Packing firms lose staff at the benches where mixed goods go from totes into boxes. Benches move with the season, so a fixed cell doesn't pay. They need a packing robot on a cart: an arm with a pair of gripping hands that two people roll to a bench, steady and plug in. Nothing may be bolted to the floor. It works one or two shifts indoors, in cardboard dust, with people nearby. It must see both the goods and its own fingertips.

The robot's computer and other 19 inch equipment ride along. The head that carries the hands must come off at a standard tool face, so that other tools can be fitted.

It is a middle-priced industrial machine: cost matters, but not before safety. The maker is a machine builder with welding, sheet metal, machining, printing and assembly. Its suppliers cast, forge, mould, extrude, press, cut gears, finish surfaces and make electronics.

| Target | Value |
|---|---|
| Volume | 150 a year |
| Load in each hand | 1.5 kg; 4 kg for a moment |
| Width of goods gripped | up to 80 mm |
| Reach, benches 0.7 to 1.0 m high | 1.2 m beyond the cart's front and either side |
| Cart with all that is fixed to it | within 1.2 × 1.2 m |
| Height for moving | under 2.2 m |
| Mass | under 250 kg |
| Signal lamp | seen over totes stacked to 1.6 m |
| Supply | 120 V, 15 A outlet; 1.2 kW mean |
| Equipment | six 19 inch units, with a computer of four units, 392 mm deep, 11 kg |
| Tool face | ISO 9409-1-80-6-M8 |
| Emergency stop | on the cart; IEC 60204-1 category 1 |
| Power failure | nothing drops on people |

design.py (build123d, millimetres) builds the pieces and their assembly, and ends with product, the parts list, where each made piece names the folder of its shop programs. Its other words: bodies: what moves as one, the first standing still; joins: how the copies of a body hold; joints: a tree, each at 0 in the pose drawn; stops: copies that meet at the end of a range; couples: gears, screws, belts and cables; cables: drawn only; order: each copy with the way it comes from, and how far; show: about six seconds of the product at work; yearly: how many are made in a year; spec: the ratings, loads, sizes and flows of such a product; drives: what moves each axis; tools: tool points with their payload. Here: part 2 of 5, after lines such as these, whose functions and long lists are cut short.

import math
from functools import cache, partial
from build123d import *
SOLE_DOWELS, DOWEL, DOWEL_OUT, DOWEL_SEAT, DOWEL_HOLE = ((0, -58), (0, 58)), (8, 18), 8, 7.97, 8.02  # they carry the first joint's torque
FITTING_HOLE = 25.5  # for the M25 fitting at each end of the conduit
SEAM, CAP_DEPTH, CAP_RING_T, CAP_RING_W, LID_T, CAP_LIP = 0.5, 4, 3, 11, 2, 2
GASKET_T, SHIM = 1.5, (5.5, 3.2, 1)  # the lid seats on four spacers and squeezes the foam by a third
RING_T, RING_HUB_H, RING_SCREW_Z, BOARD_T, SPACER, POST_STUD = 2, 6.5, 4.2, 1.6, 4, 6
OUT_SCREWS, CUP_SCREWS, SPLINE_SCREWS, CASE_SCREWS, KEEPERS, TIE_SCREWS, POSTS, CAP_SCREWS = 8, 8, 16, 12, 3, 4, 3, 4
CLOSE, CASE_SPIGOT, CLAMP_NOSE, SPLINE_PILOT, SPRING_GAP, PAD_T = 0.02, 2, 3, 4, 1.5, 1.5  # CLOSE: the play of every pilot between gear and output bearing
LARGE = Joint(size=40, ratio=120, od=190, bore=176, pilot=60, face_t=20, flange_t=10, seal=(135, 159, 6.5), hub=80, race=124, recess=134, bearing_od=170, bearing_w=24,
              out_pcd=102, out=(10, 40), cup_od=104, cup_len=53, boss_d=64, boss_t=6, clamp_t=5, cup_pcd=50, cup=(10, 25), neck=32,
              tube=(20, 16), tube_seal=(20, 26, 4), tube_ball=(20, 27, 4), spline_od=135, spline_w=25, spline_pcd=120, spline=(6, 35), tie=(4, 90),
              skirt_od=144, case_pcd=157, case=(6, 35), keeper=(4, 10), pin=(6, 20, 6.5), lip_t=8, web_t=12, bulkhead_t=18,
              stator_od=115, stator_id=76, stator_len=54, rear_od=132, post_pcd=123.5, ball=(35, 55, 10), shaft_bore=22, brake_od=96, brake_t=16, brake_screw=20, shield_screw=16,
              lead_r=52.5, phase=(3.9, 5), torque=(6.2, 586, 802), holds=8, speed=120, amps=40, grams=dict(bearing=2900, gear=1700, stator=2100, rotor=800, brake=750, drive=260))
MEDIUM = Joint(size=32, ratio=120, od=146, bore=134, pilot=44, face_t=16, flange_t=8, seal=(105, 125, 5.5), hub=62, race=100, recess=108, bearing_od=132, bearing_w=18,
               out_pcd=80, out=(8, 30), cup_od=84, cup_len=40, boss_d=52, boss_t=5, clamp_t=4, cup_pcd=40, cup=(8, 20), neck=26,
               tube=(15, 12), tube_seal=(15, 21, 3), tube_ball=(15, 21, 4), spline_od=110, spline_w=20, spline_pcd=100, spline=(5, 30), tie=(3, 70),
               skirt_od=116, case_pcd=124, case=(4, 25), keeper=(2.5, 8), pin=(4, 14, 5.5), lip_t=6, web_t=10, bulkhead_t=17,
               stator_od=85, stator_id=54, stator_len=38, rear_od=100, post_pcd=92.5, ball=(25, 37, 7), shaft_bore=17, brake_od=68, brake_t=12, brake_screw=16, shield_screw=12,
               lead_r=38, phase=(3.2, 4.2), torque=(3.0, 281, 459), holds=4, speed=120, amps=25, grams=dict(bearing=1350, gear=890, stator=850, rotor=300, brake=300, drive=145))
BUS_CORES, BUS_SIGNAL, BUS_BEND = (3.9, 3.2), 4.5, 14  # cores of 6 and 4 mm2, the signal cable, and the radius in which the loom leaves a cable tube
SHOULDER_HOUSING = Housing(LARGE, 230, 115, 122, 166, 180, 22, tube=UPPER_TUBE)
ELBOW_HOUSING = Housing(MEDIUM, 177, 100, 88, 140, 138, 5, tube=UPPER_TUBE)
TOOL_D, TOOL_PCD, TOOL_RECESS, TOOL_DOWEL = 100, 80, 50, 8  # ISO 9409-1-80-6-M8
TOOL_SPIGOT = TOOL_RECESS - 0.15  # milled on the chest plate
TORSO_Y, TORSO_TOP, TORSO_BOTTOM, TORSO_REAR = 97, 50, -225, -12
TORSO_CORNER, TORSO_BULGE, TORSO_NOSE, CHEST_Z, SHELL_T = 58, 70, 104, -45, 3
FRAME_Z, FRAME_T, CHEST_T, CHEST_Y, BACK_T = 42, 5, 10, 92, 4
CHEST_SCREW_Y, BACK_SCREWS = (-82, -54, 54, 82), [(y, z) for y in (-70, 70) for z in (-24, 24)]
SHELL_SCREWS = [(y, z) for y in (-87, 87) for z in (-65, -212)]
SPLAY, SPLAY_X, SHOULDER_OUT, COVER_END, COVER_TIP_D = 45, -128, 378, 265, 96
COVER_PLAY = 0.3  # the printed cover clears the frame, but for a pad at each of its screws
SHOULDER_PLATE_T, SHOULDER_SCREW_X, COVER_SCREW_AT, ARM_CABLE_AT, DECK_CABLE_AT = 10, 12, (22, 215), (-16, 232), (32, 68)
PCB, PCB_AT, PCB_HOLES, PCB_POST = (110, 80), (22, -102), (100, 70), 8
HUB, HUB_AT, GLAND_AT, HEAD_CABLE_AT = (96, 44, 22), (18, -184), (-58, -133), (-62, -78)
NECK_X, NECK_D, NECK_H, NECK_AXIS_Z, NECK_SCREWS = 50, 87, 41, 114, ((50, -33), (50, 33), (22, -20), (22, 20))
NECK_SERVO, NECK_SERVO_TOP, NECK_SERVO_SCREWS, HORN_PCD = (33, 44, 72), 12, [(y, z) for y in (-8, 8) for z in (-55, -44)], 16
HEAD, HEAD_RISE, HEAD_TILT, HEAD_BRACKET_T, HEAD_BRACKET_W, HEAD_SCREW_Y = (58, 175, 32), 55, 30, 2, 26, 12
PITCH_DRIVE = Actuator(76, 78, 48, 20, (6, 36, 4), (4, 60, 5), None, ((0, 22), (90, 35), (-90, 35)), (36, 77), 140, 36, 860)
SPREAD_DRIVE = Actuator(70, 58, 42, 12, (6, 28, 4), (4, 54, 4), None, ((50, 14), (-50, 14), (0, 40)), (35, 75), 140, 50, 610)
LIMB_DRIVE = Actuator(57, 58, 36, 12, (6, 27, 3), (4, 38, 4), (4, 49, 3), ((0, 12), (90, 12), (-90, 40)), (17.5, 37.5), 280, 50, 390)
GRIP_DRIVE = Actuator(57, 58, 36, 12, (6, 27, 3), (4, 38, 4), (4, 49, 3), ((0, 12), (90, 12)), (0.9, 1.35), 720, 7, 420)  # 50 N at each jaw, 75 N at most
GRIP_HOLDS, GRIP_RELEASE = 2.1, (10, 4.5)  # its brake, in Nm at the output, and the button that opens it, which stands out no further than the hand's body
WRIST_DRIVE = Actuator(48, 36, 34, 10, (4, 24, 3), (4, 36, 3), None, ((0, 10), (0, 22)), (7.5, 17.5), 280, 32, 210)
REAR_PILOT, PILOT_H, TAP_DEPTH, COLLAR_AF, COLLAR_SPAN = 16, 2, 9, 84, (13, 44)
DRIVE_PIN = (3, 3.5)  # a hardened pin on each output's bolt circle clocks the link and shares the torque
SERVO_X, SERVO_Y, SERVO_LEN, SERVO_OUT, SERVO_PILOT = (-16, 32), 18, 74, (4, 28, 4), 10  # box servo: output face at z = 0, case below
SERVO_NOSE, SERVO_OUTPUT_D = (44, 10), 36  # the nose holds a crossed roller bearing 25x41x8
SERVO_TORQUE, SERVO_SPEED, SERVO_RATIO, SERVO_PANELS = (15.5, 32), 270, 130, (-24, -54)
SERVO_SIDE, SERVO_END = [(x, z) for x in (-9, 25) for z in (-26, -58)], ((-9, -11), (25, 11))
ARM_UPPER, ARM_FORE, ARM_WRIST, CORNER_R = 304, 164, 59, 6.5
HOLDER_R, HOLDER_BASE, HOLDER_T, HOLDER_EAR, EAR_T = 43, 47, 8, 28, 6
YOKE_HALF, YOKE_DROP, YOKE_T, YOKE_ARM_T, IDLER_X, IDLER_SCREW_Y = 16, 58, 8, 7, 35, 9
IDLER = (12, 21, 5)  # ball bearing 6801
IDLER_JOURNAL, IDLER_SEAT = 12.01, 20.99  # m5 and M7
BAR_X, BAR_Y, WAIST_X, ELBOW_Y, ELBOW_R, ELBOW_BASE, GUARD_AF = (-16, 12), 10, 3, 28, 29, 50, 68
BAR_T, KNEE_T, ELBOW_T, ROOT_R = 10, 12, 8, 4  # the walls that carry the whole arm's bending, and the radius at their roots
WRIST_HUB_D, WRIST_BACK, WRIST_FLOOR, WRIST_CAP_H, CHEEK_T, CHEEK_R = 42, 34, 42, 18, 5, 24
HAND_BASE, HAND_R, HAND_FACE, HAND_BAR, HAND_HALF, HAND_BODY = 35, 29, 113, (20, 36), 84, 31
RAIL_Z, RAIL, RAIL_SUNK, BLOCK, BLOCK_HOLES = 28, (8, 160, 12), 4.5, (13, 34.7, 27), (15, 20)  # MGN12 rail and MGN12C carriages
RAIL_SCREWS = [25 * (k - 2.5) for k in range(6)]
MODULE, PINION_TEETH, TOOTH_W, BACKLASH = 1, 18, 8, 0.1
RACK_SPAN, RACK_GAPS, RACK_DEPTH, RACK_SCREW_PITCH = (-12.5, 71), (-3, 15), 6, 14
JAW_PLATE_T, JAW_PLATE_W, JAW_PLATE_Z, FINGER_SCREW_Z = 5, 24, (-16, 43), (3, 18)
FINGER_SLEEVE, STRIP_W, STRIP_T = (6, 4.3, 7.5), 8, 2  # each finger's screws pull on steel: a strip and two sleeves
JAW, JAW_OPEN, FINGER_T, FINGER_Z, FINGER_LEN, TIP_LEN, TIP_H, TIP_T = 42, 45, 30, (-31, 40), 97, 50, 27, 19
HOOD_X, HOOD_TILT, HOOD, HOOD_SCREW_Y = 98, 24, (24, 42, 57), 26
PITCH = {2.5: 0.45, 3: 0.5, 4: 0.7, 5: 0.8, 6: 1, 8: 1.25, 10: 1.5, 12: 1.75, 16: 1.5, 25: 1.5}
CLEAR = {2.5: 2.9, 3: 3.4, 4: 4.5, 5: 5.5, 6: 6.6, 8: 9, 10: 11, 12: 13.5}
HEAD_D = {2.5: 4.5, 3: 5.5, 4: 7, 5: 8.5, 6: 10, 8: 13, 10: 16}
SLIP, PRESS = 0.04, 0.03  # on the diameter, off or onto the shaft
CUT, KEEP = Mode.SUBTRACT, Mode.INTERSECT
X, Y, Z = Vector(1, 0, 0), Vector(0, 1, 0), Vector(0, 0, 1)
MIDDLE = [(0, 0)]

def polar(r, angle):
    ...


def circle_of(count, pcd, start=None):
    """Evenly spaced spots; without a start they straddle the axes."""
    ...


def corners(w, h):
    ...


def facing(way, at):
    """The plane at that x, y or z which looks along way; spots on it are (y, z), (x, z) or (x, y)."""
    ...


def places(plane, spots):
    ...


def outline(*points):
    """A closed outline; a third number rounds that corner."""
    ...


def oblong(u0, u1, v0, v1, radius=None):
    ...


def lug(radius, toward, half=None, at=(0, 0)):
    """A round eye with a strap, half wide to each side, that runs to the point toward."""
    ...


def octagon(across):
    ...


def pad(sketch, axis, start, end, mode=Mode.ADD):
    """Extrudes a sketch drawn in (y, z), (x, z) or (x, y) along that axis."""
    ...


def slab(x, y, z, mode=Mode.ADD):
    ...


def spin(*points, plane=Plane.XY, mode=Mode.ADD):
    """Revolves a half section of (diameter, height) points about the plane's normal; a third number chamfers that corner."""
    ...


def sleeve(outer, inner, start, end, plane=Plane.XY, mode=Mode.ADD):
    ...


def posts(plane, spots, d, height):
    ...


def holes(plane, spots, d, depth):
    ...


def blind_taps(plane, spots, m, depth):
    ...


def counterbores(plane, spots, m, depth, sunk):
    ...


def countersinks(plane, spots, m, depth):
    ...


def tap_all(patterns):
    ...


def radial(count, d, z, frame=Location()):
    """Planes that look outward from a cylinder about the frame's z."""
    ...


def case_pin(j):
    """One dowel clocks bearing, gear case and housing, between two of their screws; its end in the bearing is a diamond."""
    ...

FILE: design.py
def keeper_spots(j):
    return circle_of(KEEPERS, j.case_pcd, 45)


def keeper_seat(j):
    return facing("+z", j.z_web - j.keeper[0] - 0.2)


def roller_taps(j):
    back = facing("+z", j.z_carrier)
    return [(back, circle_of(CASE_SCREWS, j.case_pcd, 0), j.case[0], j.case[1] - j.lip_t - j.web_t + 2.5), (back, keeper_spots(j), j.keeper[0], j.keeper[1] + 1)]


def make_roller_outer(j):
    floor = j.z_carrier - CASE_SPIGOT - 0.5
    with BuildPart() as ring:
        spin((j.race, j.z_bearing), (j.bearing_od - SLIP, j.z_bearing, 0.6), (j.bearing_od - SLIP, j.z_carrier, 0.6), (j.recess, j.z_carrier, 0.3), (j.recess, floor), (j.race, floor))
        holes(facing("+z", j.z_carrier), case_pin(j), j.pin[0] + CLOSE, (j.pin[1] - j.lip_t) / 2 + 1)
        tap_all(roller_taps(j))
    return ring.part


def make_gear_case(j):
    """Its spigot enters the bearing's outer ring and its bore takes the circular spline, so that the gear runs true to the bearing."""
    nose, top, bore, lip = j.z_carrier - CASE_SPIGOT, j.z_bulkhead - SPLINE_PILOT - 1, j.cup_od + 3, j.bearing_od - 0.4
    with BuildPart() as case:
        spin((j.race + 2, nose), (j.recess - CLOSE, nose, 0.3), (j.recess - CLOSE, j.z_carrier), (lip, j.z_carrier, 0.3), (lip, j.z_web, 0.3), (j.skirt_od, j.z_web), (j.skirt_od, top, 0.5),
             (j.spline_od + CLOSE, top, 0.5), (j.spline_od + CLOSE, j.z_spline), (bore, j.z_spline), (bore, j.z_cup), (j.race + 2, j.z_cup))
        front = facing("-z", j.z_carrier)
        holes(front, circle_of(CASE_SCREWS, j.case_pcd, 0), CLEAR[j.case[0]], j.lip_t)
        holes(front, case_pin(j), j.pin[0] - CLOSE, j.lip_t)
        holes(front, keeper_spots(j), CLEAR[j.keeper[0]], j.lip_t)
        holes(facing("+z", j.z_web), keeper_spots(j), HEAD_D[j.keeper[0]] + 0.5, j.z_web - keeper_seat(j).origin.Z)
        blind_taps(facing("+z", j.z_spline), circle_of(SPLINE_SCREWS, j.spline_pcd), j.spline[0], j.spline[1] - j.spline_w + 1.5 * PITCH[j.spline[0]])
    return case.part


def make_flexspline(j):
    inner = j.cup_od - 2
    with BuildPart() as cup:
        spin((j.neck, j.z_cup), (j.cup_od, j.z_cup, 1), (j.cup_od, j.z_bulkhead), (inner, j.z_bulkhead), (inner, j.z_cup + 1, 0.5), (j.boss_d, j.z_cup + 1), (j.boss_d, j.z_clamp), (j.neck, j.z_clamp, 0.3))
        holes(facing("+z", j.z_clamp), circle_of(CUP_SCREWS, j.cup_pcd), CLEAR[j.cup[0]], j.boss_t)
    return cup.part


def spline_taps(j):
    """Four holes for the motor's tie screws, which the gear's maker taps to order."""
    return [(facing("+z", j.z_bulkhead), circle_of(TIE_SCREWS, j.post_pcd), j.tie[0], 8)]


def make_circular_spline(j):
    with BuildPart() as ring:
        spin((j.cup_od + 0.1, j.z_spline, 0.5), (j.spline_od, j.z_spline, 0.5), (j.spline_od, j.z_bulkhead, 0.5), (j.cup_od + 0.1, j.z_bulkhead))
        holes(facing("-z", j.z_spline), circle_of(SPLINE_SCREWS, j.spline_pcd), CLEAR[j.spline[0]], j.spline_w)
        tap_all(spline_taps(j))
    return ring.part


def make_wave_generator(j):
    """An elliptical cam in a thin ball bearing; drawn round"""
    front, back, rim = j.z_wave, j.z_bulkhead - 1, j.cup_od - 2.1
    with BuildPart() as cam:
        spin((j.ball[0] - 1, front), (rim, front, 0.5), (rim, back), (rim - 5, back), (rim - 5, back - 2), (rim - 14, back - 2), (rim - 14, back), (j.ball[0] - 1, back, 0.3))
    return cam.part


def make_cup_clamp(j):
    top, nose = j.z_clamp + j.clamp_t, j.z_cup - CLAMP_NOSE
    with BuildPart() as clamp:
        spin((j.tube[1], nose, 0.5), (j.neck - CLOSE, nose, 0.5), (j.neck - CLOSE, j.z_clamp), (j.boss_d - 0.4, j.z_clamp, 0.3), (j.boss_d - 0.4, top, 0.3),
             (j.tube[0], top, 0.5), (j.tube[0], nose + 2), (j.tube[1], nose + 2))
        holes(facing("+z", top), circle_of(CUP_SCREWS, j.cup_pcd), CLEAR[j.cup[0]], j.clamp_t)
    return clamp.part


def make_cable_tube(j):
    """Pressed into the clamp; the gear's seal and a bearing run on it, and the output encoder's ring sits against its shoulder."""
    (d, bore), foot, top = j.tube, j.z_cup - CLAMP_NOSE + 2, j.z_clamp + j.clamp_t
    with BuildPart() as tube:
        spin((bore, foot), (d + PRESS, foot, 0.4), (d + PRESS, top), (j.tube_journal, top), (j.tube_journal, j.z_output_ring, 0.2), (j.ring_seat - CLOSE, j.z_output_ring),
             (j.ring_seat - CLOSE, j.z_tube_end, 0.2), (bore, j.z_tube_end))
    return tube.part


def make_tube_seal(sizes):
    """A lip seal in the rotor's bore, its lip toward the gear."""
    shaft, outer, width = sizes
    with BuildPart() as seal:
        spin((outer - 1.6, 0), (outer, 0), (outer, width, 0.3), (shaft + 1.5, width), (shaft - 0.4, 1), (shaft + 1, 0.4), (shaft + 2.6, width - 0.8), (outer - 1.6, width - 0.8))
    return seal.part


def make_cable_bush(tube):
    """Lines each end of the cable tube, where the loom bends out of it."""
    bore = tube[1]
    with BuildPart() as bush:
        spin((bore - 1.5, -6, 0.3), (bore, -6, 0.3), (bore, 0), (bore + 4, 0), (bore + 4, 1), (bore - 1.5, 1, 0.8))
    return bush.part


def make_motor_carrier(j):
    """Its lip centres on the circular spline, and pockets clear that ring's screws."""
    seat, lip, face = j.z_stator - j.ball[2], j.z_bulkhead - SPLINE_PILOT, facing("-z", j.z_bulkhead)
    with BuildPart() as carrier:
        spin((j.spline_od + CLOSE, lip, 0.5), (j.skirt_od, lip, 0.3), (j.skirt_od, j.z_stator, 1), (j.rear_od, j.z_stator), (j.rear_od, j.z_shield, 0.5), (j.stator_od + 0.1, j.z_shield, 0.5),
             (j.stator_od + 0.1, j.z_stator), (j.ball_seat, j.z_stator, 0.5), (j.ball_seat, seat), (j.ball[1] - 4, seat), (j.ball[1] - 4, j.z_bulkhead + 1), (j.cup_od + 2, j.z_bulkhead + 1),
             (j.cup_od + 2, j.z_bulkhead), (j.spline_od + CLOSE, j.z_bulkhead))
        holes(face, circle_of(SPLINE_SCREWS, j.spline_pcd), HEAD_D[j.spline[0]] + 0.5, j.spline[0] + 0.5)
        holes(face, circle_of(TIE_SCREWS, j.post_pcd), CLEAR[j.tie[0]], j.z_shield - j.z_bulkhead)
        blind_taps(facing("+z", j.z_shield), circle_of(POSTS, j.post_pcd, 0), 3, 8)
    return carrier.part


def make_rotor_shaft(j):
    """Its bore takes the gear's seal in front and the cable tube's bearing behind."""
    d, end, seal, bearing = j.ball[0], j.z_shaft_end, j.z_wave + j.tube_seal[2], j.z_shaft_end - j.tube_ball[2]
    hub, ring = d - 1 + PRESS, j.motor_ring_seat
    with BuildPart() as shaft:
        spin((j.tube_seal[1], j.z_wave, 0.3), (hub, j.z_wave, 0.5), (hub, j.z_bulkhead - 1), (j.journal, j.z_bulkhead - 1), (j.journal, j.z_stator), (d + 3.5, j.z_stator), (d + 3.5, j.z_stator + 3),
             (d + 1.95, j.z_stator + 3), (d + 1.95, j.z_rear, 0.3), (j.journal, j.z_rear), (j.journal, j.z_brake + 1), (hub, j.z_brake + 1), (hub, j.z_motor_ring), (ring, j.z_motor_ring),
             (ring, end, 0.3), (j.tube_ball_seat, end, 0.3), (j.tube_ball_seat, bearing), (j.tube_ball[1] - 2, bearing), (j.tube_ball[1] - 2, bearing - 1), (j.shaft_bore, bearing - 1),
             (j.shaft_bore, seal), (j.tube_seal[1], seal))
    return shaft.part


def make_wave_spring(ball):
    """Drawn at its fitted height, between the rear bearing's outer ring and the end shield."""
    outer, t = ball[1] - 0.6, 0.4
    crests = [(k * outer / 3, (SPRING_GAP - t) * (k % 2)) for k in range(-2, 3)]
    wave = [(x + s * outer / 20, z) for x, z in crests for s in (-1, 1)]
    with BuildPart() as spring:
        pad(outline(*wave, *[(x, z + t) for x, z in wave[::-1]]), "y", -outer, outer)
        sleeve(outer, outer - 6, -1, SPRING_GAP + 1, mode=KEEP)
    return spring.part


def make_stator(j):
    a, b = j.z_stator, j.z_stator + j.stator_len
    with BuildPart() as stator:  # a lamination stack between potted end turns
        spin((j.stator_id + 4, a), (j.stator_od - 2, a), (j.stator_od - 2, a + 5), (j.stator_od, a + 5), (j.stator_od, b - 5), (j.stator_od - 2, b - 5), (j.stator_od - 2, b),
             (j.stator_id + 4, b), (j.stator_id + 4, b - 5), (j.stator_id, b - 5), (j.stator_id, a + 5), (j.stator_id + 4, a + 5))
    return stator.part


def make_rotor(j):
    with BuildPart() as rotor:
        a, b = j.z_stator + 3, j.z_stator + j.stator_len - 3
        spin((j.ball[0] + 2, a, 0.3), (j.stator_id - 1, a), (j.stator_id - 1, b), (j.ball[0] + 2, b, 0.3))
    return rotor.part


def leads_of(j):
    """The leads that rise to the drive board, as (angle, radius, where they start, diameter, their places side by side): motor, brake, encoders."""
    pitch = j.phase[1] + 1.8
    return ((90, j.lead_r, j.z_stator + j.stator_len, j.phase[0], (-pitch, 0, pitch)), (270, j.brake_od / 2 - 4, j.z_brake + j.brake_t, 2, (0,)), (30, j.rear_od / 2 - 8, j.z_heads + BOARD_T, 2, (0,)))


def make_end_shield(j):
    """The rear bearing slides in its bore, against a wave spring."""
    front, floor, boss = j.z_shield - 2, j.z_brake - 2, j.ball[1] + 6
    top, (_, radius, _, _, phases) = facing("+z", j.z_brake), leads_of(j)[0]
    with BuildPart() as shield:
        spin((j.ball_seat, j.z_rear, 0.5), (boss, j.z_rear), (boss, front), (j.stator_od + 0.1 - CLOSE, front, 0.5), (j.stator_od + 0.1 - CLOSE, j.z_shield), (j.rear_od, j.z_shield),
             (j.rear_od, j.z_brake, 0.5), (j.ball[1] - 6, j.z_brake), (j.ball[1] - 6, floor), (j.ball_seat, floor))
        holes(top, circle_of(POSTS, j.post_pcd, 0), CLEAR[3], j.ball[2])
        holes(top, circle_of(TIE_SCREWS, j.post_pcd), CLEAR[j.tie[0]], j.ball[2])
        holes(top, circle_of(POSTS, j.post_pcd), 3, j.ball[2])
        holes(top, circle_of(3, j.brake_pcd, 0), 3, j.ball[2] + 2)
        holes(top, [(x, radius) for x in phases], j.phase[1], j.ball[2] + 2)  # one for each of the motor's phases
    return shield.part


def make_brake_body(j):
    top = j.z_brake + j.brake_t
    with BuildPart() as brake:
        spin((j.ball[0] + 8, j.z_brake), (j.brake_od, j.z_brake), (j.brake_od, top, 0.5), (j.ball[0] + 8, top), (j.ball[0] + 8, top - 2), (j.brake_od - 16, top - 2),
             (j.brake_od - 16, top - 5), (j.ball[0] + 8, top - 5))
        counterbores(facing("+z", top), circle_of(3, j.brake_pcd, 0), 3, j.brake_t, 3.2)
    return brake.part


def make_brake_disc(j):
    """The disc slides on a splined hub, so that the brake lifts off over hub and encoder ring; both are drawn as one"""
    top = j.z_brake + j.brake_t
    with BuildPart() as disc:
        spin((j.ball[0] - 1, j.z_brake + 1, 0.3), (j.ball[0] + 7, j.z_brake + 1), (j.ball[0] + 7, top - 4.8), (j.brake_od - 17, top - 4.8), (j.brake_od - 17, top - 2.2),
             (j.ball[0] + 7, top - 2.2), (j.ball[0] + 7, j.z_motor_ring), (j.ball[0] - 1, j.z_motor_ring))
    return disc.part


def make_motor_ring(j):
    with BuildPart() as ring:
        spin((j.ball[0] - 1, 0, 0.3), (j.ball[0] + 6, 0), (j.ball[0] + 6, RING_T), (j.ball[0] - 1, RING_T))
    return ring.part


def ring_taps(j):
    return [(facing("+x", j.ring_hub / 2), [(0, RING_SCREW_Z)], 3, (j.ring_hub - j.ring_seat) / 2 + 0.5)]


def make_output_ring(j):
    with BuildPart() as ring:
        spin((j.ring_seat, 0), (j.ball[0] + 14, 0), (j.ball[0] + 14, RING_T), (j.ring_hub, RING_T), (j.ring_hub, RING_HUB_H), (j.ring_seat, RING_HUB_H))
        tap_all(ring_taps(j))
    return ring.part


def lead_notches(j, leads):
    """Open to the rim, so that the leads go in with their plugs on."""
    for angle, radius, _, d, row in leads:
        half = max(row) + d / 2 + 1
        pad(Rot(0, 0, angle) * oblong(radius - d / 2 - 1.5, j.rear_od, -half, half, 1), "z", 0, BOARD_T, CUT)


def make_head_board(j):
    with BuildPart() as board:
        sleeve(j.rear_od, j.tube[0] + 4, 0, BOARD_T)
        holes(facing("+z", BOARD_T), circle_of(POSTS, j.post_pcd), 3.2, BOARD_T)
        lead_notches(j, leads_of(j)[:2])
    return board.part


def socket_x(j):
    """Where the bus enters the drive board from the middle, and where it leaves toward the branch."""
    return -j.ring_hub / 2 - 7, (j.rear_od + j.bore) / 4 - BUS_BEND


def lead_bend(d):
    return math.ceil(3.2 * d)


def spreader(j):
    """The plan of the aluminium block over the bridge transistors."""
    with BuildSketch() as plan:
        Circle(j.rear_od / 2 - 3)
        Circle(j.ball[0] / 2 + 14, mode=CUT)
        add(outline((0, 0), polar(j.rear_od, 118), polar(j.rear_od, 158)), mode=KEEP)
    return plan.sketch


SPREADER_TOP = {j: h.length - CAP_DEPTH + SHIM[2] - PAD_T for j, h in ((LARGE, SHOULDER_HOUSING), (MEDIUM, ELBOW_HOUSING))}


def make_drive_board(j):
    inlet, outlet = socket_x(j)
    top, r = j.z_socket - j.z_drive + 5, j.rear_od / 2
    with BuildPart() as board:
        sleeve(j.rear_od, j.ring_hub + 4, 0, BOARD_T)
        holes(facing("+z", BOARD_T), circle_of(POSTS, j.post_pcd), 3.2, BOARD_T)
        lead_notches(j, leads_of(j))
        for x in (inlet - 10, outlet - 10):  # keyed bus sockets
            slab((x, x + 10), (-8, 8), (BOARD_T, top))
        for angle, radius, _, d, row in leads_of(j):  # keyed sockets for motor, brake and encoders
            mouth, half = radius - lead_bend(d), max(row) + d / 2 + 1.5
            pad(Rot(0, 0, angle) * oblong(mouth - 2 * d, mouth, -half, half), "z", BOARD_T, lead_bend(d) + d)
        with BuildSketch(Plane.XY.offset(BOARD_T)):  # bridge transistors and controller
            with PolarLocations(r - 9, 3, 124, 42), GridLocations(7, 1, 2, 1):
                Rectangle(6, 5)
            with Locations(polar(r - 12, 243)):
                Rectangle(9, 9)
        extrude(amount=1.5)
        if j in SPREADER_TOP:  # the larger drives shed their heat into the lid
            pad(spreader(j), "z", BOARD_T + 1.5, SPREADER_TOP[j] - j.z_drive)
        posts(facing("+z", BOARD_T), [polar(r - 11, a) for a in (212, 325)], 10, 8)  # bus capacitors
    return board.part


def make_gap_pad(j, thickness):
    with BuildPart() as sheet:
        pad(spreader(j), "z", 0, thickness)
    return sheet.part


def make_cap_gasket(j):
    with BuildPart() as gasket:
        sleeve(j.od - 2 * CAP_LIP - 0.6, j.od - 2 * CAP_LIP - 2 * CAP_RING_W, 0, GASKET_T)
        holes(facing("+z", GASKET_T), circle_of(CAP_SCREWS, j.cap_pcd), SHIM[0], GASKET_T)
    return gasket.part


def make_lid(j):
    with BuildPart() as lid:
        sleeve(j.od - 2 * CAP_LIP - 0.6, 0, 0, LID_T)
        holes(facing("+z", LID_T), circle_of(CAP_SCREWS, j.cap_pcd), CLEAR[3], LID_T)
    return lid.part


def make_cap_ring(j):
    with BuildPart() as ring:
        sleeve(j.od - 2 * CAP_LIP - 0.6, j.od - 2 * CAP_LIP - 2 * CAP_RING_W, 0, CAP_RING_T)
        countersinks(facing("+z", CAP_RING_T), circle_of(CAP_SCREWS, j.cap_pcd), 3, CAP_RING_T)
    return ring.part


# ---------------------------------------------------------------- torso and head
def splayed(side, out):
    """(x, y) of a point beside the left shoulder's axis: side is forward of it, out is along it."""
    (ax, ay), (fx, fy) = polar(out, SPLAY), polar(side, SPLAY - 90)
    return SPLAY_X + ax + fx, ay + fy


def both_sides(spots):
    return [(x, s * y) for x, y in spots for s in (1, -1)]


SHOULDER_FACE = SHOULDER_OUT - HOLDER_BASE - PITCH_DRIVE.length
CHEST_SCREWS = [(CHEST_T / 2, y) for y in CHEST_SCREW_Y]
SHOULDER_SCREWS = [splayed(s * SHOULDER_SCREW_X, SHOULDER_FACE - SHOULDER_PLATE_T / 2) for s in (-1, 1)]
TOOL_SCREWS, TOOL_PIN = circle_of(6, TOOL_PCD, 0), [polar(TOOL_PCD / 2, 30)]


def make_chest_plate():
    """Bolts to the ISO 9409-1-80-6-M8 flange"""
    front = facing("+x", CHEST_T)
    with BuildPart() as plate:
        slab((0, CHEST_T), (-CHEST_Y, CHEST_Y), (-FRAME_Z, FRAME_Z))
        spin((0, 0), (TOOL_SPIGOT, 0), (TOOL_SPIGOT, 4, 0.5), (0, 4), plane=facing("-x", 0))
        holes(front, MIDDLE, 36, CHEST_T + 4)
        holes(front, TOOL_SCREWS, CLEAR[8], CHEST_T)
        holes(front, TOOL_PIN, DOWEL_SEAT, CHEST_T)
        holes(front, BACK_SCREWS, 4, CHEST_T)
        for way, z in (("+z", FRAME_Z), ("-z", -FRAME_Z)):
            blind_taps(facing(way, z), CHEST_SCREWS, 5, 11)
    return plate.part


def make_frame_plate():
    """Top and bottom of the shoulder frame"""
    top = facing("+z", FRAME_T)
    half = [(62, 30), (52, 80), (52, 117), splayed(44, 226), splayed(19, SHOULDER_FACE), splayed(-19, SHOULDER_FACE), splayed(-40, 231), (0, 188)]
    with BuildPart() as plate:
        pad(outline(*half, *[(x, -y) for x, y in half[::-1]]), "z", 0, FRAME_T)
        holes(top, CHEST_SCREWS + both_sides(SHOULDER_SCREWS), CLEAR[5], FRAME_T)
        holes(top, NECK_SCREWS, 4, FRAME_T)
        holes(top, both_sides([splayed(*COVER_SCREW_AT)]), 3, FRAME_T)
        holes(top, both_sides([DECK_CABLE_AT]), 26, FRAME_T)
        holes(top, both_sides([splayed(*ARM_CABLE_AT)]) + [(NECK_X - 6, 0)], 14, FRAME_T)
    return plate.part


def pilot_hole(plane, d, depth):
    spin((0, 0), (d + 1, 0), (d, -0.5), (d, -depth), (0, -depth), plane=plane, mode=CUT)


def bolts(pattern):
    return circle_of(*pattern[:2])


def make_shoulder_plate():
    """Carries the first actuator on z = 0"""
    with BuildPart() as plate:
        pad(outline(*[(x, y) for x, y in ((38, -20), (38, 20), (20, FRAME_Z), (-20, FRAME_Z), (-38, 20), (-38, -20), (-20, -FRAME_Z), (20, -FRAME_Z))]), "z", -SHOULDER_PLATE_T, 0)
        pilot_hole(Plane.XY, REAR_PILOT, SHOULDER_PLATE_T)
        holes(Plane.XY, bolts(PITCH_DRIVE.rear), CLEAR[5], SHOULDER_PLATE_T)
        for way, y in (("+y", FRAME_Z), ("-y", -FRAME_Z)):
            blind_taps(facing(way, y), [(s * SHOULDER_SCREW_X, -SHOULDER_PLATE_T / 2) for s in (-1, 1)], 5, 11)
    return plate.part


PCB_SCREWS = [(PCB_AT[0] + y, PCB_AT[1] + z) for y, z in corners(*PCB_HOLES)]
HUB_SCREWS = [(HUB_AT[0] + s * (HUB[0] / 2 + 5), HUB_AT[1]) for s in (-1, 1)]

def make_torso_back():
    """Closes torso and shoulders from behind, and carries the boards"""
    wing, side, low = 194, TORSO_Y - SHELL_T - 0.5, TORSO_BOTTOM + SHELL_T + 0.5
    half = [(TOOL_D / 2 + 1, TORSO_TOP), (wing, TORSO_TOP, 4), (wing, -TORSO_TOP, 4), (side, -TORSO_TOP), (side, low)]
    front = facing("+x", 0)
    with BuildPart() as back:
        pad(outline((half[0][0], 0), *half, *[(-p[0], *p[1:]) for p in half[::-1]], (-half[0][0], 0)), "x", -BACK_T, 0)
        holes(front, MIDDLE, TOOL_D + 2, BACK_T)
        holes(front, BACK_SCREWS, CLEAR[4], BACK_T)
        holes(front, SHELL_SCREWS, 3.3, BACK_T)
        holes(front, PCB_SCREWS + HUB_SCREWS, 3, BACK_T)
        holes(front, [GLAND_AT], FITTING_HOLE, BACK_T)
        holes(front, [HEAD_CABLE_AT], 8, BACK_T)
    return back.part


def torso_plan(inset, rear, apex, shift=0):
    """A level section: straight sides and an arched front."""
    corner, half = TORSO_CORNER - inset + shift, TORSO_Y - inset
    with BuildSketch() as plan:
        with BuildLine():
            Polyline((corner, half), (rear, half), (rear, -half), (corner, -half))
            ThreePointArc((corner, -half), (apex - inset + shift, 0), (corner, half))
        make_face()
    return plan.sketch


def torso_body(inset, rear):
    """A bowed belly, and above it a chest that leans out into a round nose."""
    top, lean = TORSO_TOP - inset, TORSO_NOSE - TORSO_BULGE + 2
    with BuildPart() as chest:
        loft([Pos(0, 0, CHEST_Z) * torso_plan(inset, rear, TORSO_BULGE), Pos(0, 0, top) * torso_plan(inset, rear - lean, TORSO_BULGE, lean)], ruled=True)
        pad(torso_plan(inset, rear, TORSO_NOSE), "z", CHEST_Z, top, KEEP)
        pad(torso_plan(inset, rear, TORSO_BULGE), "z", TORSO_BOTTOM + inset, CHEST_Z)
    return chest.part


@cache
def torso_skin():
    with BuildPart() as skin:
        add(torso_body(0, TORSO_REAR))
        add(torso_body(SHELL_T, TORSO_REAR - 1), mode=CUT)
        slab((TORSO_REAR, 0), (-TORSO_Y, TORSO_Y), (-TORSO_TOP - 0.5, TORSO_TOP), CUT)
        for s in (-1, 1):  # windows for the shoulder frame
            slab((0, TORSO_CORNER - SHELL_T - 1), (s * (TORSO_Y - SHELL_T), s * TORSO_Y), (-FRAME_Z - FRAME_T - 0.5, FRAME_Z + FRAME_T), CUT)
    return skin.part


def make_chest_shell():
    top = facing("+z", TORSO_TOP)
    with BuildPart() as shell:
        add(torso_skin())
        split(bisect_by=Plane.XY.offset(CHEST_Z))
        holes(top, NECK_SCREWS, CLEAR[4], SHELL_T)
        holes(top, [(NECK_X - 6, 0)], 14, SHELL_T)
        for y in CHEST_SCREW_Y:  # notches for the frame's screws
            pad(lug(5, (-1, y), at=(CHEST_T / 2, y)), "z", TORSO_TOP - SHELL_T, TORSO_TOP, CUT)
    return shell.part


def make_belly_shell():
    with BuildPart() as shell:
        add(torso_skin())
        split(bisect_by=Plane.XY.offset(CHEST_Z - 0.25), keep=Keep.BOTTOM)
        for y, z in SHELL_SCREWS:  # bosses
            pad(lug(4.5, (math.copysign(TORSO_Y - 1, y), z), at=(y, z)), "x", 0, 16)
        holes(facing("-x", 0), SHELL_SCREWS, 2.3, 12)
    return shell.part


LEFT_SHOULDER = Plane((SPLAY_X, 0, 0), x_dir=(*polar(1, SPLAY - 90), 0), z_dir=(*polar(1, SPLAY), 0))


def cover_body(inset, play=0):
    """A square shoulder whose corners are coned off toward the actuator."""
    half, end, inner = TORSO_TOP - inset, COVER_END - inset, TORSO_Y + 0.3 - inset
    corner = TORSO_CORNER - inset
    with BuildPart() as body:
        pad(outline((-inset, inner), (corner, inner), (corner + 1, corner + 1 - SPLAY_X - half * math.sqrt(2)), splayed(half, end), splayed(-half, end),
                    (-inset, -inset - SPLAY_X + half * math.sqrt(2))), "z", -half - play, half + play)
        tip = COVER_TIP_D - 1.3 * inset
        spin((0, 100), (tip + 60, 100), (tip + 60, end - 52), (tip, end), (0, end), plane=LEFT_SHOULDER, mode=KEEP)
    return body.part


def make_shoulder_cover():
    """Drawn on the left; turned over, it is the right one."""
    with BuildPart() as cover:
        add(cover_body(0))
        add(cover_body(SHELL_T, COVER_PLAY), mode=CUT)
        holes(LEFT_SHOULDER.offset(COVER_END), MIDDLE, PITCH_DRIVE.d + 1, SHELL_T)
        for way, z in (("+z", TORSO_TOP), ("-z", -TORSO_TOP)):
            spin((0, -1), (14, -1), (14, COVER_PLAY - SHELL_T), (8, -SHELL_T), (0, -SHELL_T), plane=Plane(places(facing(way, z), [splayed(*COVER_SCREW_AT)])[0]))
            holes(facing(way, z), SHOULDER_SCREWS, 10, SHELL_T + 2)
            holes(facing(way, z), [splayed(*COVER_SCREW_AT)], CLEAR[3], SHELL_T)
            holes(facing(way, z), [splayed(*ARM_CABLE_AT)], 14, SHELL_T)
    return cover.part


def make_distribution_board():
    with BuildPart() as board:
        pad(oblong(-PCB[0] / 2, PCB[0] / 2, -PCB[1] / 2, PCB[1] / 2), "z", 0, BOARD_T)
        holes(facing("+z", BOARD_T), corners(*PCB_HOLES), 3.2, BOARD_T)
    return board.part


def make_hub():
    w, h, t = HUB
    with BuildPart() as hub:
        pad(oblong(-w / 2, w / 2, -h / 2, h / 2, 3), "z", 0, t)
        slab((-w / 2 - 10, w / 2 + 10), (-8, 8), (0, 2))
        holes(facing("+z", 2), [(s * (w / 2 + 5), 0) for s in (-1, 1)], CLEAR[3], 2)
        holes(facing("+z", t), [(x, 8) for x in range(-36, 37, 18)], 9, 3)
    return hub.part


NECK_FLOOR = NECK_AXIS_Z + NECK_SERVO_TOP - NECK_SERVO[2] - TORSO_TOP


def make_neck_collar():
    """Its origin lies on the shell, under the neck's axis."""
    deep, wide, _ = NECK_SERVO
    spots = [(y, NECK_AXIS_Z - TORSO_TOP + z) for y, z in NECK_SERVO_SCREWS]
    with BuildPart() as collar:
        spin((0, 0), (NECK_D, 0), (NECK_D, NECK_H, 1), (0, NECK_H))
        slab((-deep / 2 - 0.5, deep / 2), (-wide / 2 - 0.3, wide / 2 + 0.3), (NECK_FLOOR, NECK_H), CUT)
        holes(facing("+z", NECK_FLOOR), [(-6, 0)], 19, NECK_FLOOR)
        counterbores(facing("+z", NECK_H), [(x - NECK_X, y) for x, y in NECK_SCREWS], 4, NECK_H, NECK_H - 8)
        counterbores(facing("+x", NECK_D / 2), spots, 2.5, NECK_D / 2 - deep / 2, NECK_D / 2 - deep / 2 - 6)
    return collar.part


HORN_Y = NECK_SERVO[1] / 2 + 2
NECK_SERVO_TAPS = [(facing("+x", NECK_SERVO[0] / 2), NECK_SERVO_SCREWS, 2.5, 6)]
HORN_TAPS = [(facing(way, y), circle_of(4, HORN_PCD), 2.5, 6) for way, y in (("+y", HORN_Y), ("-y", -HORN_Y))]


def make_neck_servo():
    deep, wide, high = NECK_SERVO
    with BuildPart() as servo:
        pad(oblong(-deep / 2, deep / 2, NECK_SERVO_TOP - high, NECK_SERVO_TOP, 4), "y", -wide / 2, wide / 2)
        holes(facing("+y", wide / 2), MIDDLE, 8.1, wide)
        for way, y in (("+y", wide / 2), ("-y", -wide / 2)):
            holes(facing(way, y), MIDDLE, 21.2, 5)
        tap_all(NECK_SERVO_TAPS)
    return servo.part


def make_neck_horn():
    with BuildPart() as horn:
        inner = NECK_SERVO[1] / 2 - 4.95
        spin((0, -HORN_Y), (21, -HORN_Y, 0.3), (21, -inner), (8, -inner), (8, inner), (21, inner), (21, HORN_Y, 0.3), (0, HORN_Y), plane=Plane.XZ)
        tap_all(HORN_TAPS)
    return horn.part


def make_head_bracket():
    t, half, out = HEAD_BRACKET_T, HEAD_BRACKET_W / 2, HORN_Y + HEAD_BRACKET_T
    with BuildPart() as bracket:
        pad(outline((out, -half), (out, HEAD_RISE, 2 * t), (-out, HEAD_RISE, 2 * t), (-out, -half), (-HORN_Y, -half), (-HORN_Y, HEAD_RISE - t, t), (HORN_Y, HEAD_RISE - t, t), (HORN_Y, -half)), "x", -half, half)
        pad(lug(half, (0, HEAD_RISE + 1)), "y", -out, out, KEEP)
        holes(facing("+y", out), circle_of(4, HORN_PCD), CLEAR[2.5], 2 * out)
        holes(facing("+y", out), [(0, 28)], 12, 2 * out)
        holes(facing("+z", HEAD_RISE), [(0, -HEAD_SCREW_Y), (0, HEAD_SCREW_Y)], CLEAR[4], t)
    return bracket.part


HEAD_TAPS = [(facing("-z", -HEAD[2] / 2), [(0, -HEAD_SCREW_Y), (0, HEAD_SCREW_Y)], 4, 8)]
LENS_Y, HEAD_WINDOW, HEAD_WINDOW_Y = (-60, 60), (12, 5), 40


def make_head_camera():
    deep, wide, high = HEAD
    with BuildPart() as camera:
        pad(oblong(-wide / 2, wide / 2, -high / 2, high / 2, 14), "x", -deep / 2, deep / 2)
        pad(oblong(3 - wide / 2, wide / 2 - 3, 3 - high / 2, high / 2 - 3, 11), "x", deep / 2 - 3, deep / 2, CUT)
        holes(facing("+x", deep / 2 - 3), [(y, 0) for y in LENS_Y], 20, 4)
        posts(facing("-x", -deep / 2), MIDDLE, 9, 8)  # coaxial socket
        tap_all(HEAD_TAPS)
    return camera.part


def make_head_window():
    with BuildPart() as window:
        with BuildSketch():
            SlotOverall(*HEAD_WINDOW)
        extrude(amount=0.6)
    return window.part


def make_lens():
    with BuildPart() as lens:
        spin((0, 0), (20, 0), (20, 2), (12, 3.5), (0, 4))
    return lens.part


# ---------------------------------------------------------------- small arms
def case_taps(a):
    rear = [(facing("-z", 0), bolts(a.rear), a.rear[2], TAP_DEPTH)]
    return rear + ([(facing("+z", a.length - 2), bolts(a.front), a.front[2], TAP_DEPTH)] if a.front else [])


def output_taps(a):
    return [(facing("+z", a.length), bolts(a.out), a.out[2], TAP_DEPTH)]


def socket_depth(a):
    return a.d / 2 - 3


def make_actuator_case(a):
    front = a.length - 2
    with BuildPart() as case:
        spin((0, -PILOT_H), (REAR_PILOT - SLIP, -PILOT_H, 0.5), (REAR_PILOT - SLIP, 0), (a.d, 0, 0.8), (a.d, front, 0.8), (a.output_d + 0.1, front), (a.output_d + 0.1, front - 10), (0, front - 10))
        if a is PITCH_DRIVE:  # a square-edged collar, and ribs in front of it
            pad(octagon(COLLAR_AF), "z", *COLLAR_SPAN)
            with BuildSketch(Plane.XY.offset(COLLAR_SPAN[1] + 3)):
                with PolarLocations(a.d / 2, 12, 15):
                    Rectangle(7, 9)
            extrude(amount=front - COLLAR_SPAN[1] - 9, mode=CUT)
            for face in radial(8, COLLAR_AF, sum(COLLAR_SPAN) / 2, Rot(0, 0, 22.5))[:7]:
                with Locations(face), GridLocations(12, 1, 2, 1):
                    Box(9, 18, 4, mode=CUT)
        else:  # seams of the rear cover and the gear ring, which is ribbed on the second drive
            for z in (front * 0.25, *(front * 0.75 + 4 * k for k in (range(-2, 3) if a is SPREAD_DRIVE else [0]))):
                sleeve(a.d + 1, a.d - 1.2, z, z + 1, mode=CUT)
        if a is GRIP_DRIVE:
            posts(facing("-x", 2 - a.d / 2), [(0, a.length / 2)], *GRIP_RELEASE)
        for angle, z in a.sockets:  # keyed bus sockets
            with Locations(Rot(0, 0, angle) * Pos(socket_depth(a), 0, z)):
                Box(12, 14, 9, align=(Align.MIN, Align.CENTER, Align.CENTER), mode=CUT)
        tap_all(case_taps(a))
    return case.part


def drive_pin(pattern):
    return [(pattern[1] / 2, 0)]


def output_disc(d, pilot, top, pattern):
    spin((0, top - 12), (d, top - 12), (d, top, 0.3), (pilot - SLIP, top), (pilot - SLIP, top + PILOT_H, 0.5), (0, top + PILOT_H))
    pin, high = DRIVE_PIN[0] - CLOSE, DRIVE_PIN[1]
    spin((0, 0), (pin, 0), (pin, high, 0.4), (0, high), plane=Plane((*drive_pin(pattern)[0], top)))


def make_actuator_output(a):
    with BuildPart() as output:
        output_disc(a.output_d, a.pilot, a.length, a.out)
        tap_all(output_taps(a))
    return output.part


SERVO_TAPS = [(facing(way, y), SERVO_SIDE, 4, TAP_DEPTH) for way, y in (("+y", SERVO_Y), ("-y", -SERVO_Y))] + [(facing("-z", -SERVO_LEN), SERVO_END, 3, TAP_DEPTH)]
SERVO_OUT_TAPS = [(facing("+z", 0), bolts(SERVO_OUT), SERVO_OUT[2], TAP_DEPTH)]
SERVO_SOCKETS = (-38, -50)


def make_servo_case():
    with BuildPart() as case:
        pad(oblong(*SERVO_X, -SERVO_Y, SERVO_Y, 3), "z", -SERVO_LEN, -2)
        posts(facing("-z", -2), MIDDLE, *SERVO_NOSE)
        holes(facing("+z", -2), MIDDLE, SERVO_OUTPUT_D + 0.1, SERVO_NOSE[1])
        for y in (-SERVO_Y, SERVO_Y):  # sunk panels
            for z in SERVO_PANELS:
                pad(oblong(-3, 19, z - 11, z + 11, 2), "y", y - 1.5, y + 1.5, CUT)
        for z in SERVO_SOCKETS:
            slab((SERVO_X[0], SERVO_X[0] + 3), (-7, 7), (z - 4.5, z + 4.5), CUT)
        slab((-3, 19), (-7, 7), (-SERVO_LEN, 3 - SERVO_LEN), CUT)
        tap_all(SERVO_TAPS)
    return case.part


def make_servo_lens():
    with BuildPart() as lens:
        spin((0, 0), (5, 0), (5, 1.2, 0.5), (0, 1.2))
    return lens.part


def make_servo_output():
    with BuildPart() as output:
        output_disc(SERVO_OUTPUT_D, SERVO_PILOT, 0, SERVO_OUT)
        tap_all(SERVO_OUT_TAPS)
    return output.part


def idler_stub(plane, bore=0):
    """A journal for a 6801 bearing, behind a shoulder for its inner ring."""
    spin((bore, 0), (IDLER[0] + 2.5, 0), (IDLER[0] + 2.5, 1), (IDLER_JOURNAL, 1), (IDLER_JOURNAL, 1 + IDLER[2], 0.5), (bore, 1 + IDLER[2]), plane=plane)


def make_shoulder_holder():
    """From the first output, on +y, to the back of the second actuator; the origin is where their axes meet."""
    front, inner, half = HOLDER_EAR + EAR_T, HOLDER_BASE - HOLDER_T, PITCH_DRIVE.d / 2
    with BuildPart() as holder:
        tangent = math.degrees(math.atan2(half, inner) + math.acos(HOLDER_R / math.hypot(half, inner)))
        sleeve(2 * HOLDER_R, 0, HOLDER_EAR, front, plane=Plane.YZ)
        pad(outline(polar(HOLDER_R, -tangent), (inner, -half), (inner, half), polar(HOLDER_R, tangent)), "x", HOLDER_EAR, front)
        pad(lug(half, (front, 0)), "y", inner, HOLDER_BASE)
        slab((front, half), (inner, HOLDER_BASE), (-half, half), CUT)
        idler_stub(facing("+x", front))
        pilot_hole(facing("+y", HOLDER_BASE), PITCH_DRIVE.pilot, HOLDER_T)
        holes(facing("+y", HOLDER_BASE), bolts(PITCH_DRIVE.out), CLEAR[4], HOLDER_T)
        holes(facing("-y", inner), bolts(PITCH_DRIVE.out), 8, 2)
        holes(facing("+y", HOLDER_BASE), drive_pin(PITCH_DRIVE.out), DRIVE_PIN[0], HOLDER_T)
        pilot_hole(facing("-x", HOLDER_EAR), REAR_PILOT, PILOT_H + 0.3)
        countersinks(facing("+x", front), bolts(SPREAD_DRIVE.rear), 4, EAR_T)
    return holder.part


YOKE_FACE = HOLDER_EAR - SPREAD_DRIVE.length
IDLER_SCREWS = [(s * IDLER_SCREW_Y, YOKE_T / 2 - YOKE_DROP) for s in (-1, 1)]


def make_yoke():
    """From the second output to the roll servo's output."""
    rear, top = YOKE_FACE - YOKE_ARM_T, YOKE_T - YOKE_DROP
    with BuildPart() as yoke:
        pad(outline((-YOKE_HALF, -YOKE_DROP), (YOKE_HALF, -YOKE_DROP), (YOKE_HALF, top, 20), (21, -8), (21, 21, 20), (-21, 21, 20), (-21, -8), (-YOKE_HALF, top, 20)), "x", rear, YOKE_FACE)
        slab((rear, IDLER_X), (-YOKE_HALF, YOKE_HALF), (-YOKE_DROP, top))
        pilot_hole(facing("+x", YOKE_FACE), SPREAD_DRIVE.pilot, YOKE_ARM_T)
        holes(facing("+x", YOKE_FACE), bolts(SPREAD_DRIVE.out), CLEAR[4], YOKE_ARM_T)
        holes(facing("+x", YOKE_FACE), drive_pin(SPREAD_DRIVE.out), DRIVE_PIN[0], YOKE_ARM_T)
        pilot_hole(facing("-z", -YOKE_DROP), SERVO_PILOT, YOKE_T)
        holes(facing("-z", -YOKE_DROP), drive_pin(SERVO_OUT), DRIVE_PIN[0], YOKE_T)
        holes(facing("-z", -YOKE_DROP), bolts(SERVO_OUT), CLEAR[4], YOKE_T)
        blind_taps(facing("+x", IDLER_X), IDLER_SCREWS, 4, 10)
    return yoke.part


def make_idler_arm():
    inner = facing("-x", IDLER_X)
    with BuildPart() as arm:
        pad(lug(YOKE_HALF, (0, -YOKE_DROP)), "x", IDLER_X, IDLER_X + YOKE_ARM_T)
        pilot_hole(inner, IDLER_SEAT, IDLER[2])
        holes(inner, MIDDLE, IDLER[1] - 4, IDLER[2] + 0.6)
        holes(inner, IDLER_SCREWS, CLEAR[4], YOKE_ARM_T)
    return arm.part


ROLL_SCREWS = [(x, z - YOKE_DROP) for x, z in SERVO_SIDE]


STEP_TOP, KNEE_BOTTOM = -YOKE_DROP - SERVO_LEN - ROOT_R, ELBOW_R + ROOT_R - ARM_UPPER
#           (y, z) of the four inside corners of the bar's two steps
BAR_ROOTS = ((SERVO_Y, STEP_TOP), (ELBOW_Y, KNEE_BOTTOM), (BAR_Y, KNEE_BOTTOM + KNEE_T), (BAR_Y, STEP_TOP - BAR_T))


def make_upper_bar():
    """From the side of the roll servo down to the back of the elbow actuator."""
    (rear, front), top, toe, sole, knee = BAR_X, -YOKE_DROP - 18, STEP_TOP - BAR_T / 2, STEP_TOP - BAR_T, KNEE_BOTTOM + KNEE_T
    cheek, ear, low, roots = SERVO_Y + BAR_T, ELBOW_Y + BAR_T, -ARM_UPPER - ELBOW_R, [(*corner, ROOT_R) for corner in BAR_ROOTS]
    waist = [(x, z - ARM_UPPER, 12) for x, z in ((front, 80), (WAIST_X, 65), (WAIST_X, 44))]  # room for the folded forearm
    with BuildPart() as bar:
        pad(outline((rear, top, 5), (SERVO_X[1], top, 5), (SERVO_X[1], toe), (front, toe, CORNER_R), *waist, (ELBOW_R, 12 - ARM_UPPER, 20), (ELBOW_R, low, 28),
                    (-ELBOW_R, low, 28), (-ELBOW_R, 12 - ARM_UPPER, 20), (rear, 43 - ARM_UPPER, 20)), "y", -SERVO_Y, ear)
        pad(outline((cheek, top), (SERVO_Y, top), roots[0], (-SERVO_Y, STEP_TOP), (-SERVO_Y, toe), (-BAR_Y, toe), (-BAR_Y, KNEE_BOTTOM), roots[1], (ELBOW_Y, low),
                    (ear, low), (ear, knee), roots[2], roots[3], (cheek, sole)), "x", -ELBOW_R, SERVO_X[1], KEEP)
        pad(oblong(rear + 5, front - 5, waist[0][1], sole - 14, CORNER_R), "y", BAR_Y - 15, BAR_Y, CUT)  # lightening pocket
        holes(facing("+y", cheek), ROLL_SCREWS, CLEAR[4], BAR_T)
        seat = Plane((0, ELBOW_Y, -ARM_UPPER), x_dir=X, z_dir=-Y)
        pilot_hole(seat, REAR_PILOT, BAR_T)
        holes(seat, bolts(LIMB_DRIVE.rear), CLEAR[4], BAR_T)
    return bar.part


ELBOW_FACE, ELBOW_HALF = ELBOW_Y - LIMB_DRIVE.length, 20


def make_elbow_bracket():
    """From the elbow's output to the back of the forearm actuator; x runs along the forearm."""
    outer, back, half, face = ELBOW_FACE - ELBOW_T, ELBOW_BASE - ELBOW_T, ELBOW_HALF, facing("+y", ELBOW_FACE)
    with BuildPart() as bracket:
        pad(outline((ELBOW_BASE, -half), (ELBOW_BASE, half), (back - 10, half, 10), (8, 28, 20), (-28, 28, 27), (-28, -28, 27), (8, -28, 20), (back - 10, -half, 10)), "y", outer, ELBOW_FACE)
        pad(outline((outer, -half), (ELBOW_FACE + 6, -half, CORNER_R), (-12, -ELBOW_R), (ELBOW_R, -ELBOW_R, 26), (ELBOW_R, ELBOW_R, 26), (-12, ELBOW_R), (ELBOW_FACE + 6, half, CORNER_R),
                    (outer, half)), "x", back, ELBOW_BASE)
        pad(outline((back - 5, outer), (back + 1, outer), (back + 1, ELBOW_FACE + 5), (back, ELBOW_FACE + 5), (back, ELBOW_FACE, ROOT_R), (back - 5, ELBOW_FACE)), "z", -half, half)
        pilot_hole(face, LIMB_DRIVE.pilot, ELBOW_T)
        holes(face, drive_pin(LIMB_DRIVE.out), DRIVE_PIN[0], ELBOW_T)
        countersinks(facing("-y", outer), bolts(LIMB_DRIVE.out), 3, ELBOW_T)
        pilot_hole(facing("+x", ELBOW_BASE), REAR_PILOT, ELBOW_T)
        holes(facing("+x", ELBOW_BASE), bolts(LIMB_DRIVE.rear), CLEAR[4], ELBOW_T)
    return bracket.part


def make_forearm_guard():
    """An eight-sided sleeve with windows, in the forearm actuator's coordinates."""
    a, front = LIMB_DRIVE, LIMB_DRIVE.length - 2
    with BuildPart() as guard:
        pad(octagon(GUARD_AF), "z", 0.5, front + 3)
        holes(facing("+z", front), MIDDLE, a.d + 0.6, front)
        holes(facing("+z", front + 3), MIDDLE, WRIST_HUB_D + 1, 3)
        holes(facing("+z", front + 3), bolts(a.front), CLEAR[3], 3)
        for k, face in enumerate(radial(8, GUARD_AF, front / 2 - 2, Rot(0, 0, 22.5))):
            with BuildSketch(face):
                if k % 2:
                    RectangleRounded(42, 16, 3)
                else:
                    with GridLocations(20, 1, 2, 1):
                        SlotOverall(16, 5)
            extrude(amount=-8, mode=CUT)
    return guard.part


FORE_FACE = ELBOW_BASE + LIMB_DRIVE.length - ARM_FORE
WRIST_SUNK = 14


def make_wrist_bracket():
    """From the forearm's output to the yaw servo's output; the origin lies on the yaw axis."""
    low, half = -WRIST_FLOOR - EAR_T, WRIST_HUB_D / 2
    with BuildPart() as bracket:
        sleeve(WRIST_HUB_D, 0, FORE_FACE, -WRIST_BACK - EAR_T, plane=Plane.YZ)
        pad(lug(half + 2, (0, low)), "x", -WRIST_BACK - EAR_T, -WRIST_BACK)
        pad(lug(half + 2, (-WRIST_BACK - EAR_T, 0)), "z", low, -WRIST_FLOOR)
        pilot_hole(facing("-x", FORE_FACE), LIMB_DRIVE.pilot, -FORE_FACE - WRIST_BACK)
        counterbores(facing("+x", -WRIST_BACK), bolts(LIMB_DRIVE.out), 3, -FORE_FACE - WRIST_BACK, WRIST_SUNK - 2)
        holes(facing("-x", FORE_FACE), drive_pin(LIMB_DRIVE.out), DRIVE_PIN[0], -FORE_FACE - WRIST_BACK)
        pilot_hole(facing("+z", -WRIST_FLOOR), SERVO_PILOT, EAR_T)
        holes(facing("+z", -WRIST_FLOOR), drive_pin(SERVO_OUT), DRIVE_PIN[0], EAR_T)
        holes(facing("+z", -WRIST_FLOOR), bolts(SERVO_OUT), CLEAR[4], EAR_T)
    return bracket.part


CHEEK_SCREWS = [(x, -WRIST_FLOOR - z) for x, z in SERVO_SIDE]
CHEEK_OUTLINE = ((SERVO_X[0] + 1, -CHEEK_R, 4), (ARM_WRIST + CHEEK_R, -CHEEK_R, 23), (ARM_WRIST + CHEEK_R, CHEEK_R, 23), (SERVO_X[0] + 1, CHEEK_R, 4))
IDLER_Y = -SERVO_Y - CHEEK_T - 1


def make_drive_cheek():
    seat = Plane((ARM_WRIST, SERVO_Y, 0), x_dir=X, z_dir=-Y)
    with BuildPart() as cheek:
        pad(outline(*CHEEK_OUTLINE), "y", SERVO_Y, SERVO_Y + CHEEK_T)
        holes(facing("-y", SERVO_Y), CHEEK_SCREWS, CLEAR[4], CHEEK_T)
        pilot_hole(seat, REAR_PILOT, CHEEK_T)
        holes(seat, bolts(WRIST_DRIVE.rear), CLEAR[3], CHEEK_T)
    return cheek.part


def make_idler_cheek():
    outer = IDLER_Y - IDLER[2] - 1
    with BuildPart() as cheek:
        pad(outline(*CHEEK_OUTLINE), "y", outer, -SERVO_Y)
        slab((SERVO_X[1] - 1, ARM_WRIST + CHEEK_R), (IDLER_Y, -SERVO_Y), (-CHEEK_R, CHEEK_R), CUT)
        counterbores(facing("-y", outer), CHEEK_SCREWS, 4, -SERVO_Y - outer, IDLER_Y - outer)
        pilot_hole(Plane((ARM_WRIST, IDLER_Y, 0), x_dir=X, z_dir=Y), IDLER_SEAT, IDLER[2])
        holes(facing("-y", outer), [(ARM_WRIST, 0)], IDLER[1] - 2, 1)  # a lip keeps the bearing in
    return cheek.part


def make_wrist_cap():
    """Covers the yaw servo's rear end; in the servo's coordinates."""
    top = -SERVO_LEN - WRIST_CAP_H
    with BuildPart() as cap:
        pad(oblong(*SERVO_X, -SERVO_Y, SERVO_Y, 3), "z", top, -SERVO_LEN)
        chamfer(cap.edges().group_by(Axis.Z)[0], 1.5)
        slab((-4, SERVO_X[1] - 3), (-6, 6), (top + 2, -SERVO_LEN), CUT)
        counterbores(facing("-z", top), SERVO_END, 3, WRIST_CAP_H, WRIST_CAP_H - 4)
        holes(facing("-z", top), [(1, 0)], 8, 2)
        holes(facing("+x", SERVO_X[1]), [(0, -SERVO_LEN - 11)], 8, 3)
    return cap.part


def make_hand_bracket():
    """From the wrist pitch output to the back of the gripper's actuator; the origin lies on the pitch axis."""
    outer = -SERVO_Y - CHEEK_T
    with BuildPart() as bracket:
        pad(lug(17, (HAND_BASE, 0)), "y", outer, -SERVO_Y)
        sleeve(2 * HAND_R, 0, HAND_BASE - EAR_T, HAND_BASE, plane=Plane.YZ)
        idler_stub(facing("-y", outer))
        pilot_hole(facing("+y", -SERVO_Y), WRIST_DRIVE.pilot, PILOT_H + 0.3)
        holes(facing("+y", -SERVO_Y), MIDDLE, 8.5, CHEEK_T + 1 + IDLER[2])
        countersinks(facing("-y", outer), bolts(WRIST_DRIVE.out), 3, CHEEK_T)
        holes(facing("+y", -SERVO_Y), drive_pin(WRIST_DRIVE.out), DRIVE_PIN[0], CHEEK_T)
        pilot_hole(facing("+x", HAND_BASE), REAR_PILOT, EAR_T)
        holes(facing("+x", HAND_BASE), bolts(GRIP_DRIVE.rear), CLEAR[4], EAR_T)
    return bracket.part


HAND_REAR, FINGER_X, LUG_Y = HAND_BASE + GRIP_DRIVE.length - 2, HAND_FACE + BLOCK[0], JAW_OPEN + 0.5 + BLOCK[1]
HOOD_SCREWS = [(HOOD_X, s * HOOD_SCREW_Y) for s in (-1, 1)]


def make_hand_body():
    (low, top), w, front = HAND_BAR, HAND_BODY, facing("+x", HAND_FACE)
    half = [(w, -w, 22), (w, low, CORNER_R), (HAND_HALF, low), (HAND_HALF, top)]
    with BuildPart() as body:
        pad(outline(*half, *[(-p[0], *p[1:]) for p in half[::-1]]), "x", HAND_REAR, HAND_FACE)
        for s in (-1, 1):
            slab((HAND_REAR, HAND_FACE - 11), (s * (w + CORNER_R + 1), s * HAND_HALF), HAND_BAR, CUT)
            slab((HAND_FACE, HAND_FACE + 6), (s * LUG_Y, s * HAND_HALF), HAND_BAR)  # stops for the open jaws
        holes(front, MIDDLE, GRIP_DRIVE.output_d + 1, HAND_FACE - HAND_REAR)
        counterbores(front, bolts(GRIP_DRIVE.front), 3, HAND_FACE - HAND_REAR, HAND_FACE - HAND_REAR - 10)
        blind_taps(front, [(y, RAIL_Z) for y in RAIL_SCREWS], 3, 6)
        blind_taps(facing("+z", top), HOOD_SCREWS, 3, 7)
    return body.part


def rail_section(play):
    """A bar with a ball track in each flank."""
    top, side = RAIL[0] + play, RAIL[2] / 2 + play
    half = [(0, side), (4.5 + play, side), (4.5 + play, side - 1), (6.5 - play, side - 1), (6.5 - play, side), (top, side)]
    return outline(*half, *[(x, -z) for x, z in half[::-1]])


def make_rail():
    with BuildPart() as rail:
        pad(rail_section(0), "y", -RAIL[1] / 2, RAIL[1] / 2)
        holes(facing("+x", RAIL[0]), [(y, 0) for y in RAIL_SCREWS], 3.5, RAIL[0])
        holes(facing("+x", RAIL[0]), [(y, 0) for y in RAIL_SCREWS], 6, RAIL_SUNK)
    return rail.part


BLOCK_TAPS = [(facing("+x", BLOCK[0]), corners(*BLOCK_HOLES), 3, 3.5)]


def make_carriage():
    high, long, wide = BLOCK
    with BuildPart() as block:
        slab((3, high), (-long / 2, long / 2), (-wide / 2, wide / 2))
        pad(rail_section(0.03), "y", -long / 2, long / 2, CUT)
        tap_all(BLOCK_TAPS)
    return block.part


PINION_FACE = FINGER_X - 1 - TOOTH_W - HAND_BASE - GRIP_DRIVE.length
PITCH_R, PINION_FLANGE_T = MODULE * PINION_TEETH / 2, 4


def gear_outline():
    """Involute teeth, 20 degrees, one of them on +x."""
    base, root, tip = PITCH_R * math.cos(math.radians(20)), PITCH_R - 1.25 * MODULE, PITCH_R + MODULE
    involute = lambda r: math.tan(math.acos(base / r)) - math.acos(base / r)
    half = lambda r: math.degrees((math.pi * MODULE - BACKLASH) / 4 / PITCH_R + involute(PITCH_R) - involute(max(r, base)))
    flank = [root, *(base + (tip - base) * k / 4 for k in range(5))]
    return outline(*[polar(r, 360 * k / PINION_TEETH + s * half(r)) for k in range(PINION_TEETH) for s in (-1, 1) for r in flank[::-s]])


def make_pinion(teeth=True):
    a, end = GRIP_DRIVE, PINION_FACE + TOOTH_W
    with BuildPart() as pinion:
        spin((0, PILOT_H + 0.3), (a.pilot, PILOT_H + 0.3), (a.pilot, 0, 0.5), (a.output_d - 1, 0, 0.3), (a.output_d - 1, PINION_FLANGE_T, 0.3), (14, PINION_FLANGE_T), (14, PINION_FACE), (0, PINION_FACE))
        if teeth:
            pad(gear_outline(), "z", PINION_FACE, end)
        else:
            sleeve(2 * (PITCH_R + MODULE), 0, PINION_FACE, end)
        holes(facing("+z", PINION_FLANGE_T), bolts(a.out), CLEAR[3], PINION_FLANGE_T)
        holes(facing("+z", PINION_FLANGE_T), drive_pin(a.out), DRIVE_PIN[0], PINION_FLANGE_T)
    return pinion.part


RACK_Z, RACK_X, BLOCK_Y = (PITCH_R - MODULE, PITCH_R - MODULE + RACK_DEPTH), -SHIM[2] - TOOTH_W / 2, 0.5 + BLOCK[1] / 2
BLOCK_SCREWS, FINGER_SCREWS = [(y, RAIL_Z + z) for y, z in corners(*BLOCK_HOLES)], [(0, z) for z in FINGER_SCREW_Z]
TIP_Z, FINGER_WEB, BLADE_GRIP = FINGER_Z[0] + TIP_H / 2, JAW_PLATE_T + FINGER_SLEEVE[2], 10


def rack_screws(side, middle=0):
    """The rack of the jaw on +y (side 1) lies above the pinion, the other below it."""
    return [(middle + s * RACK_SCREW_PITCH / 2, side * sum(RACK_Z) / 2) for s in (-1, 1)]
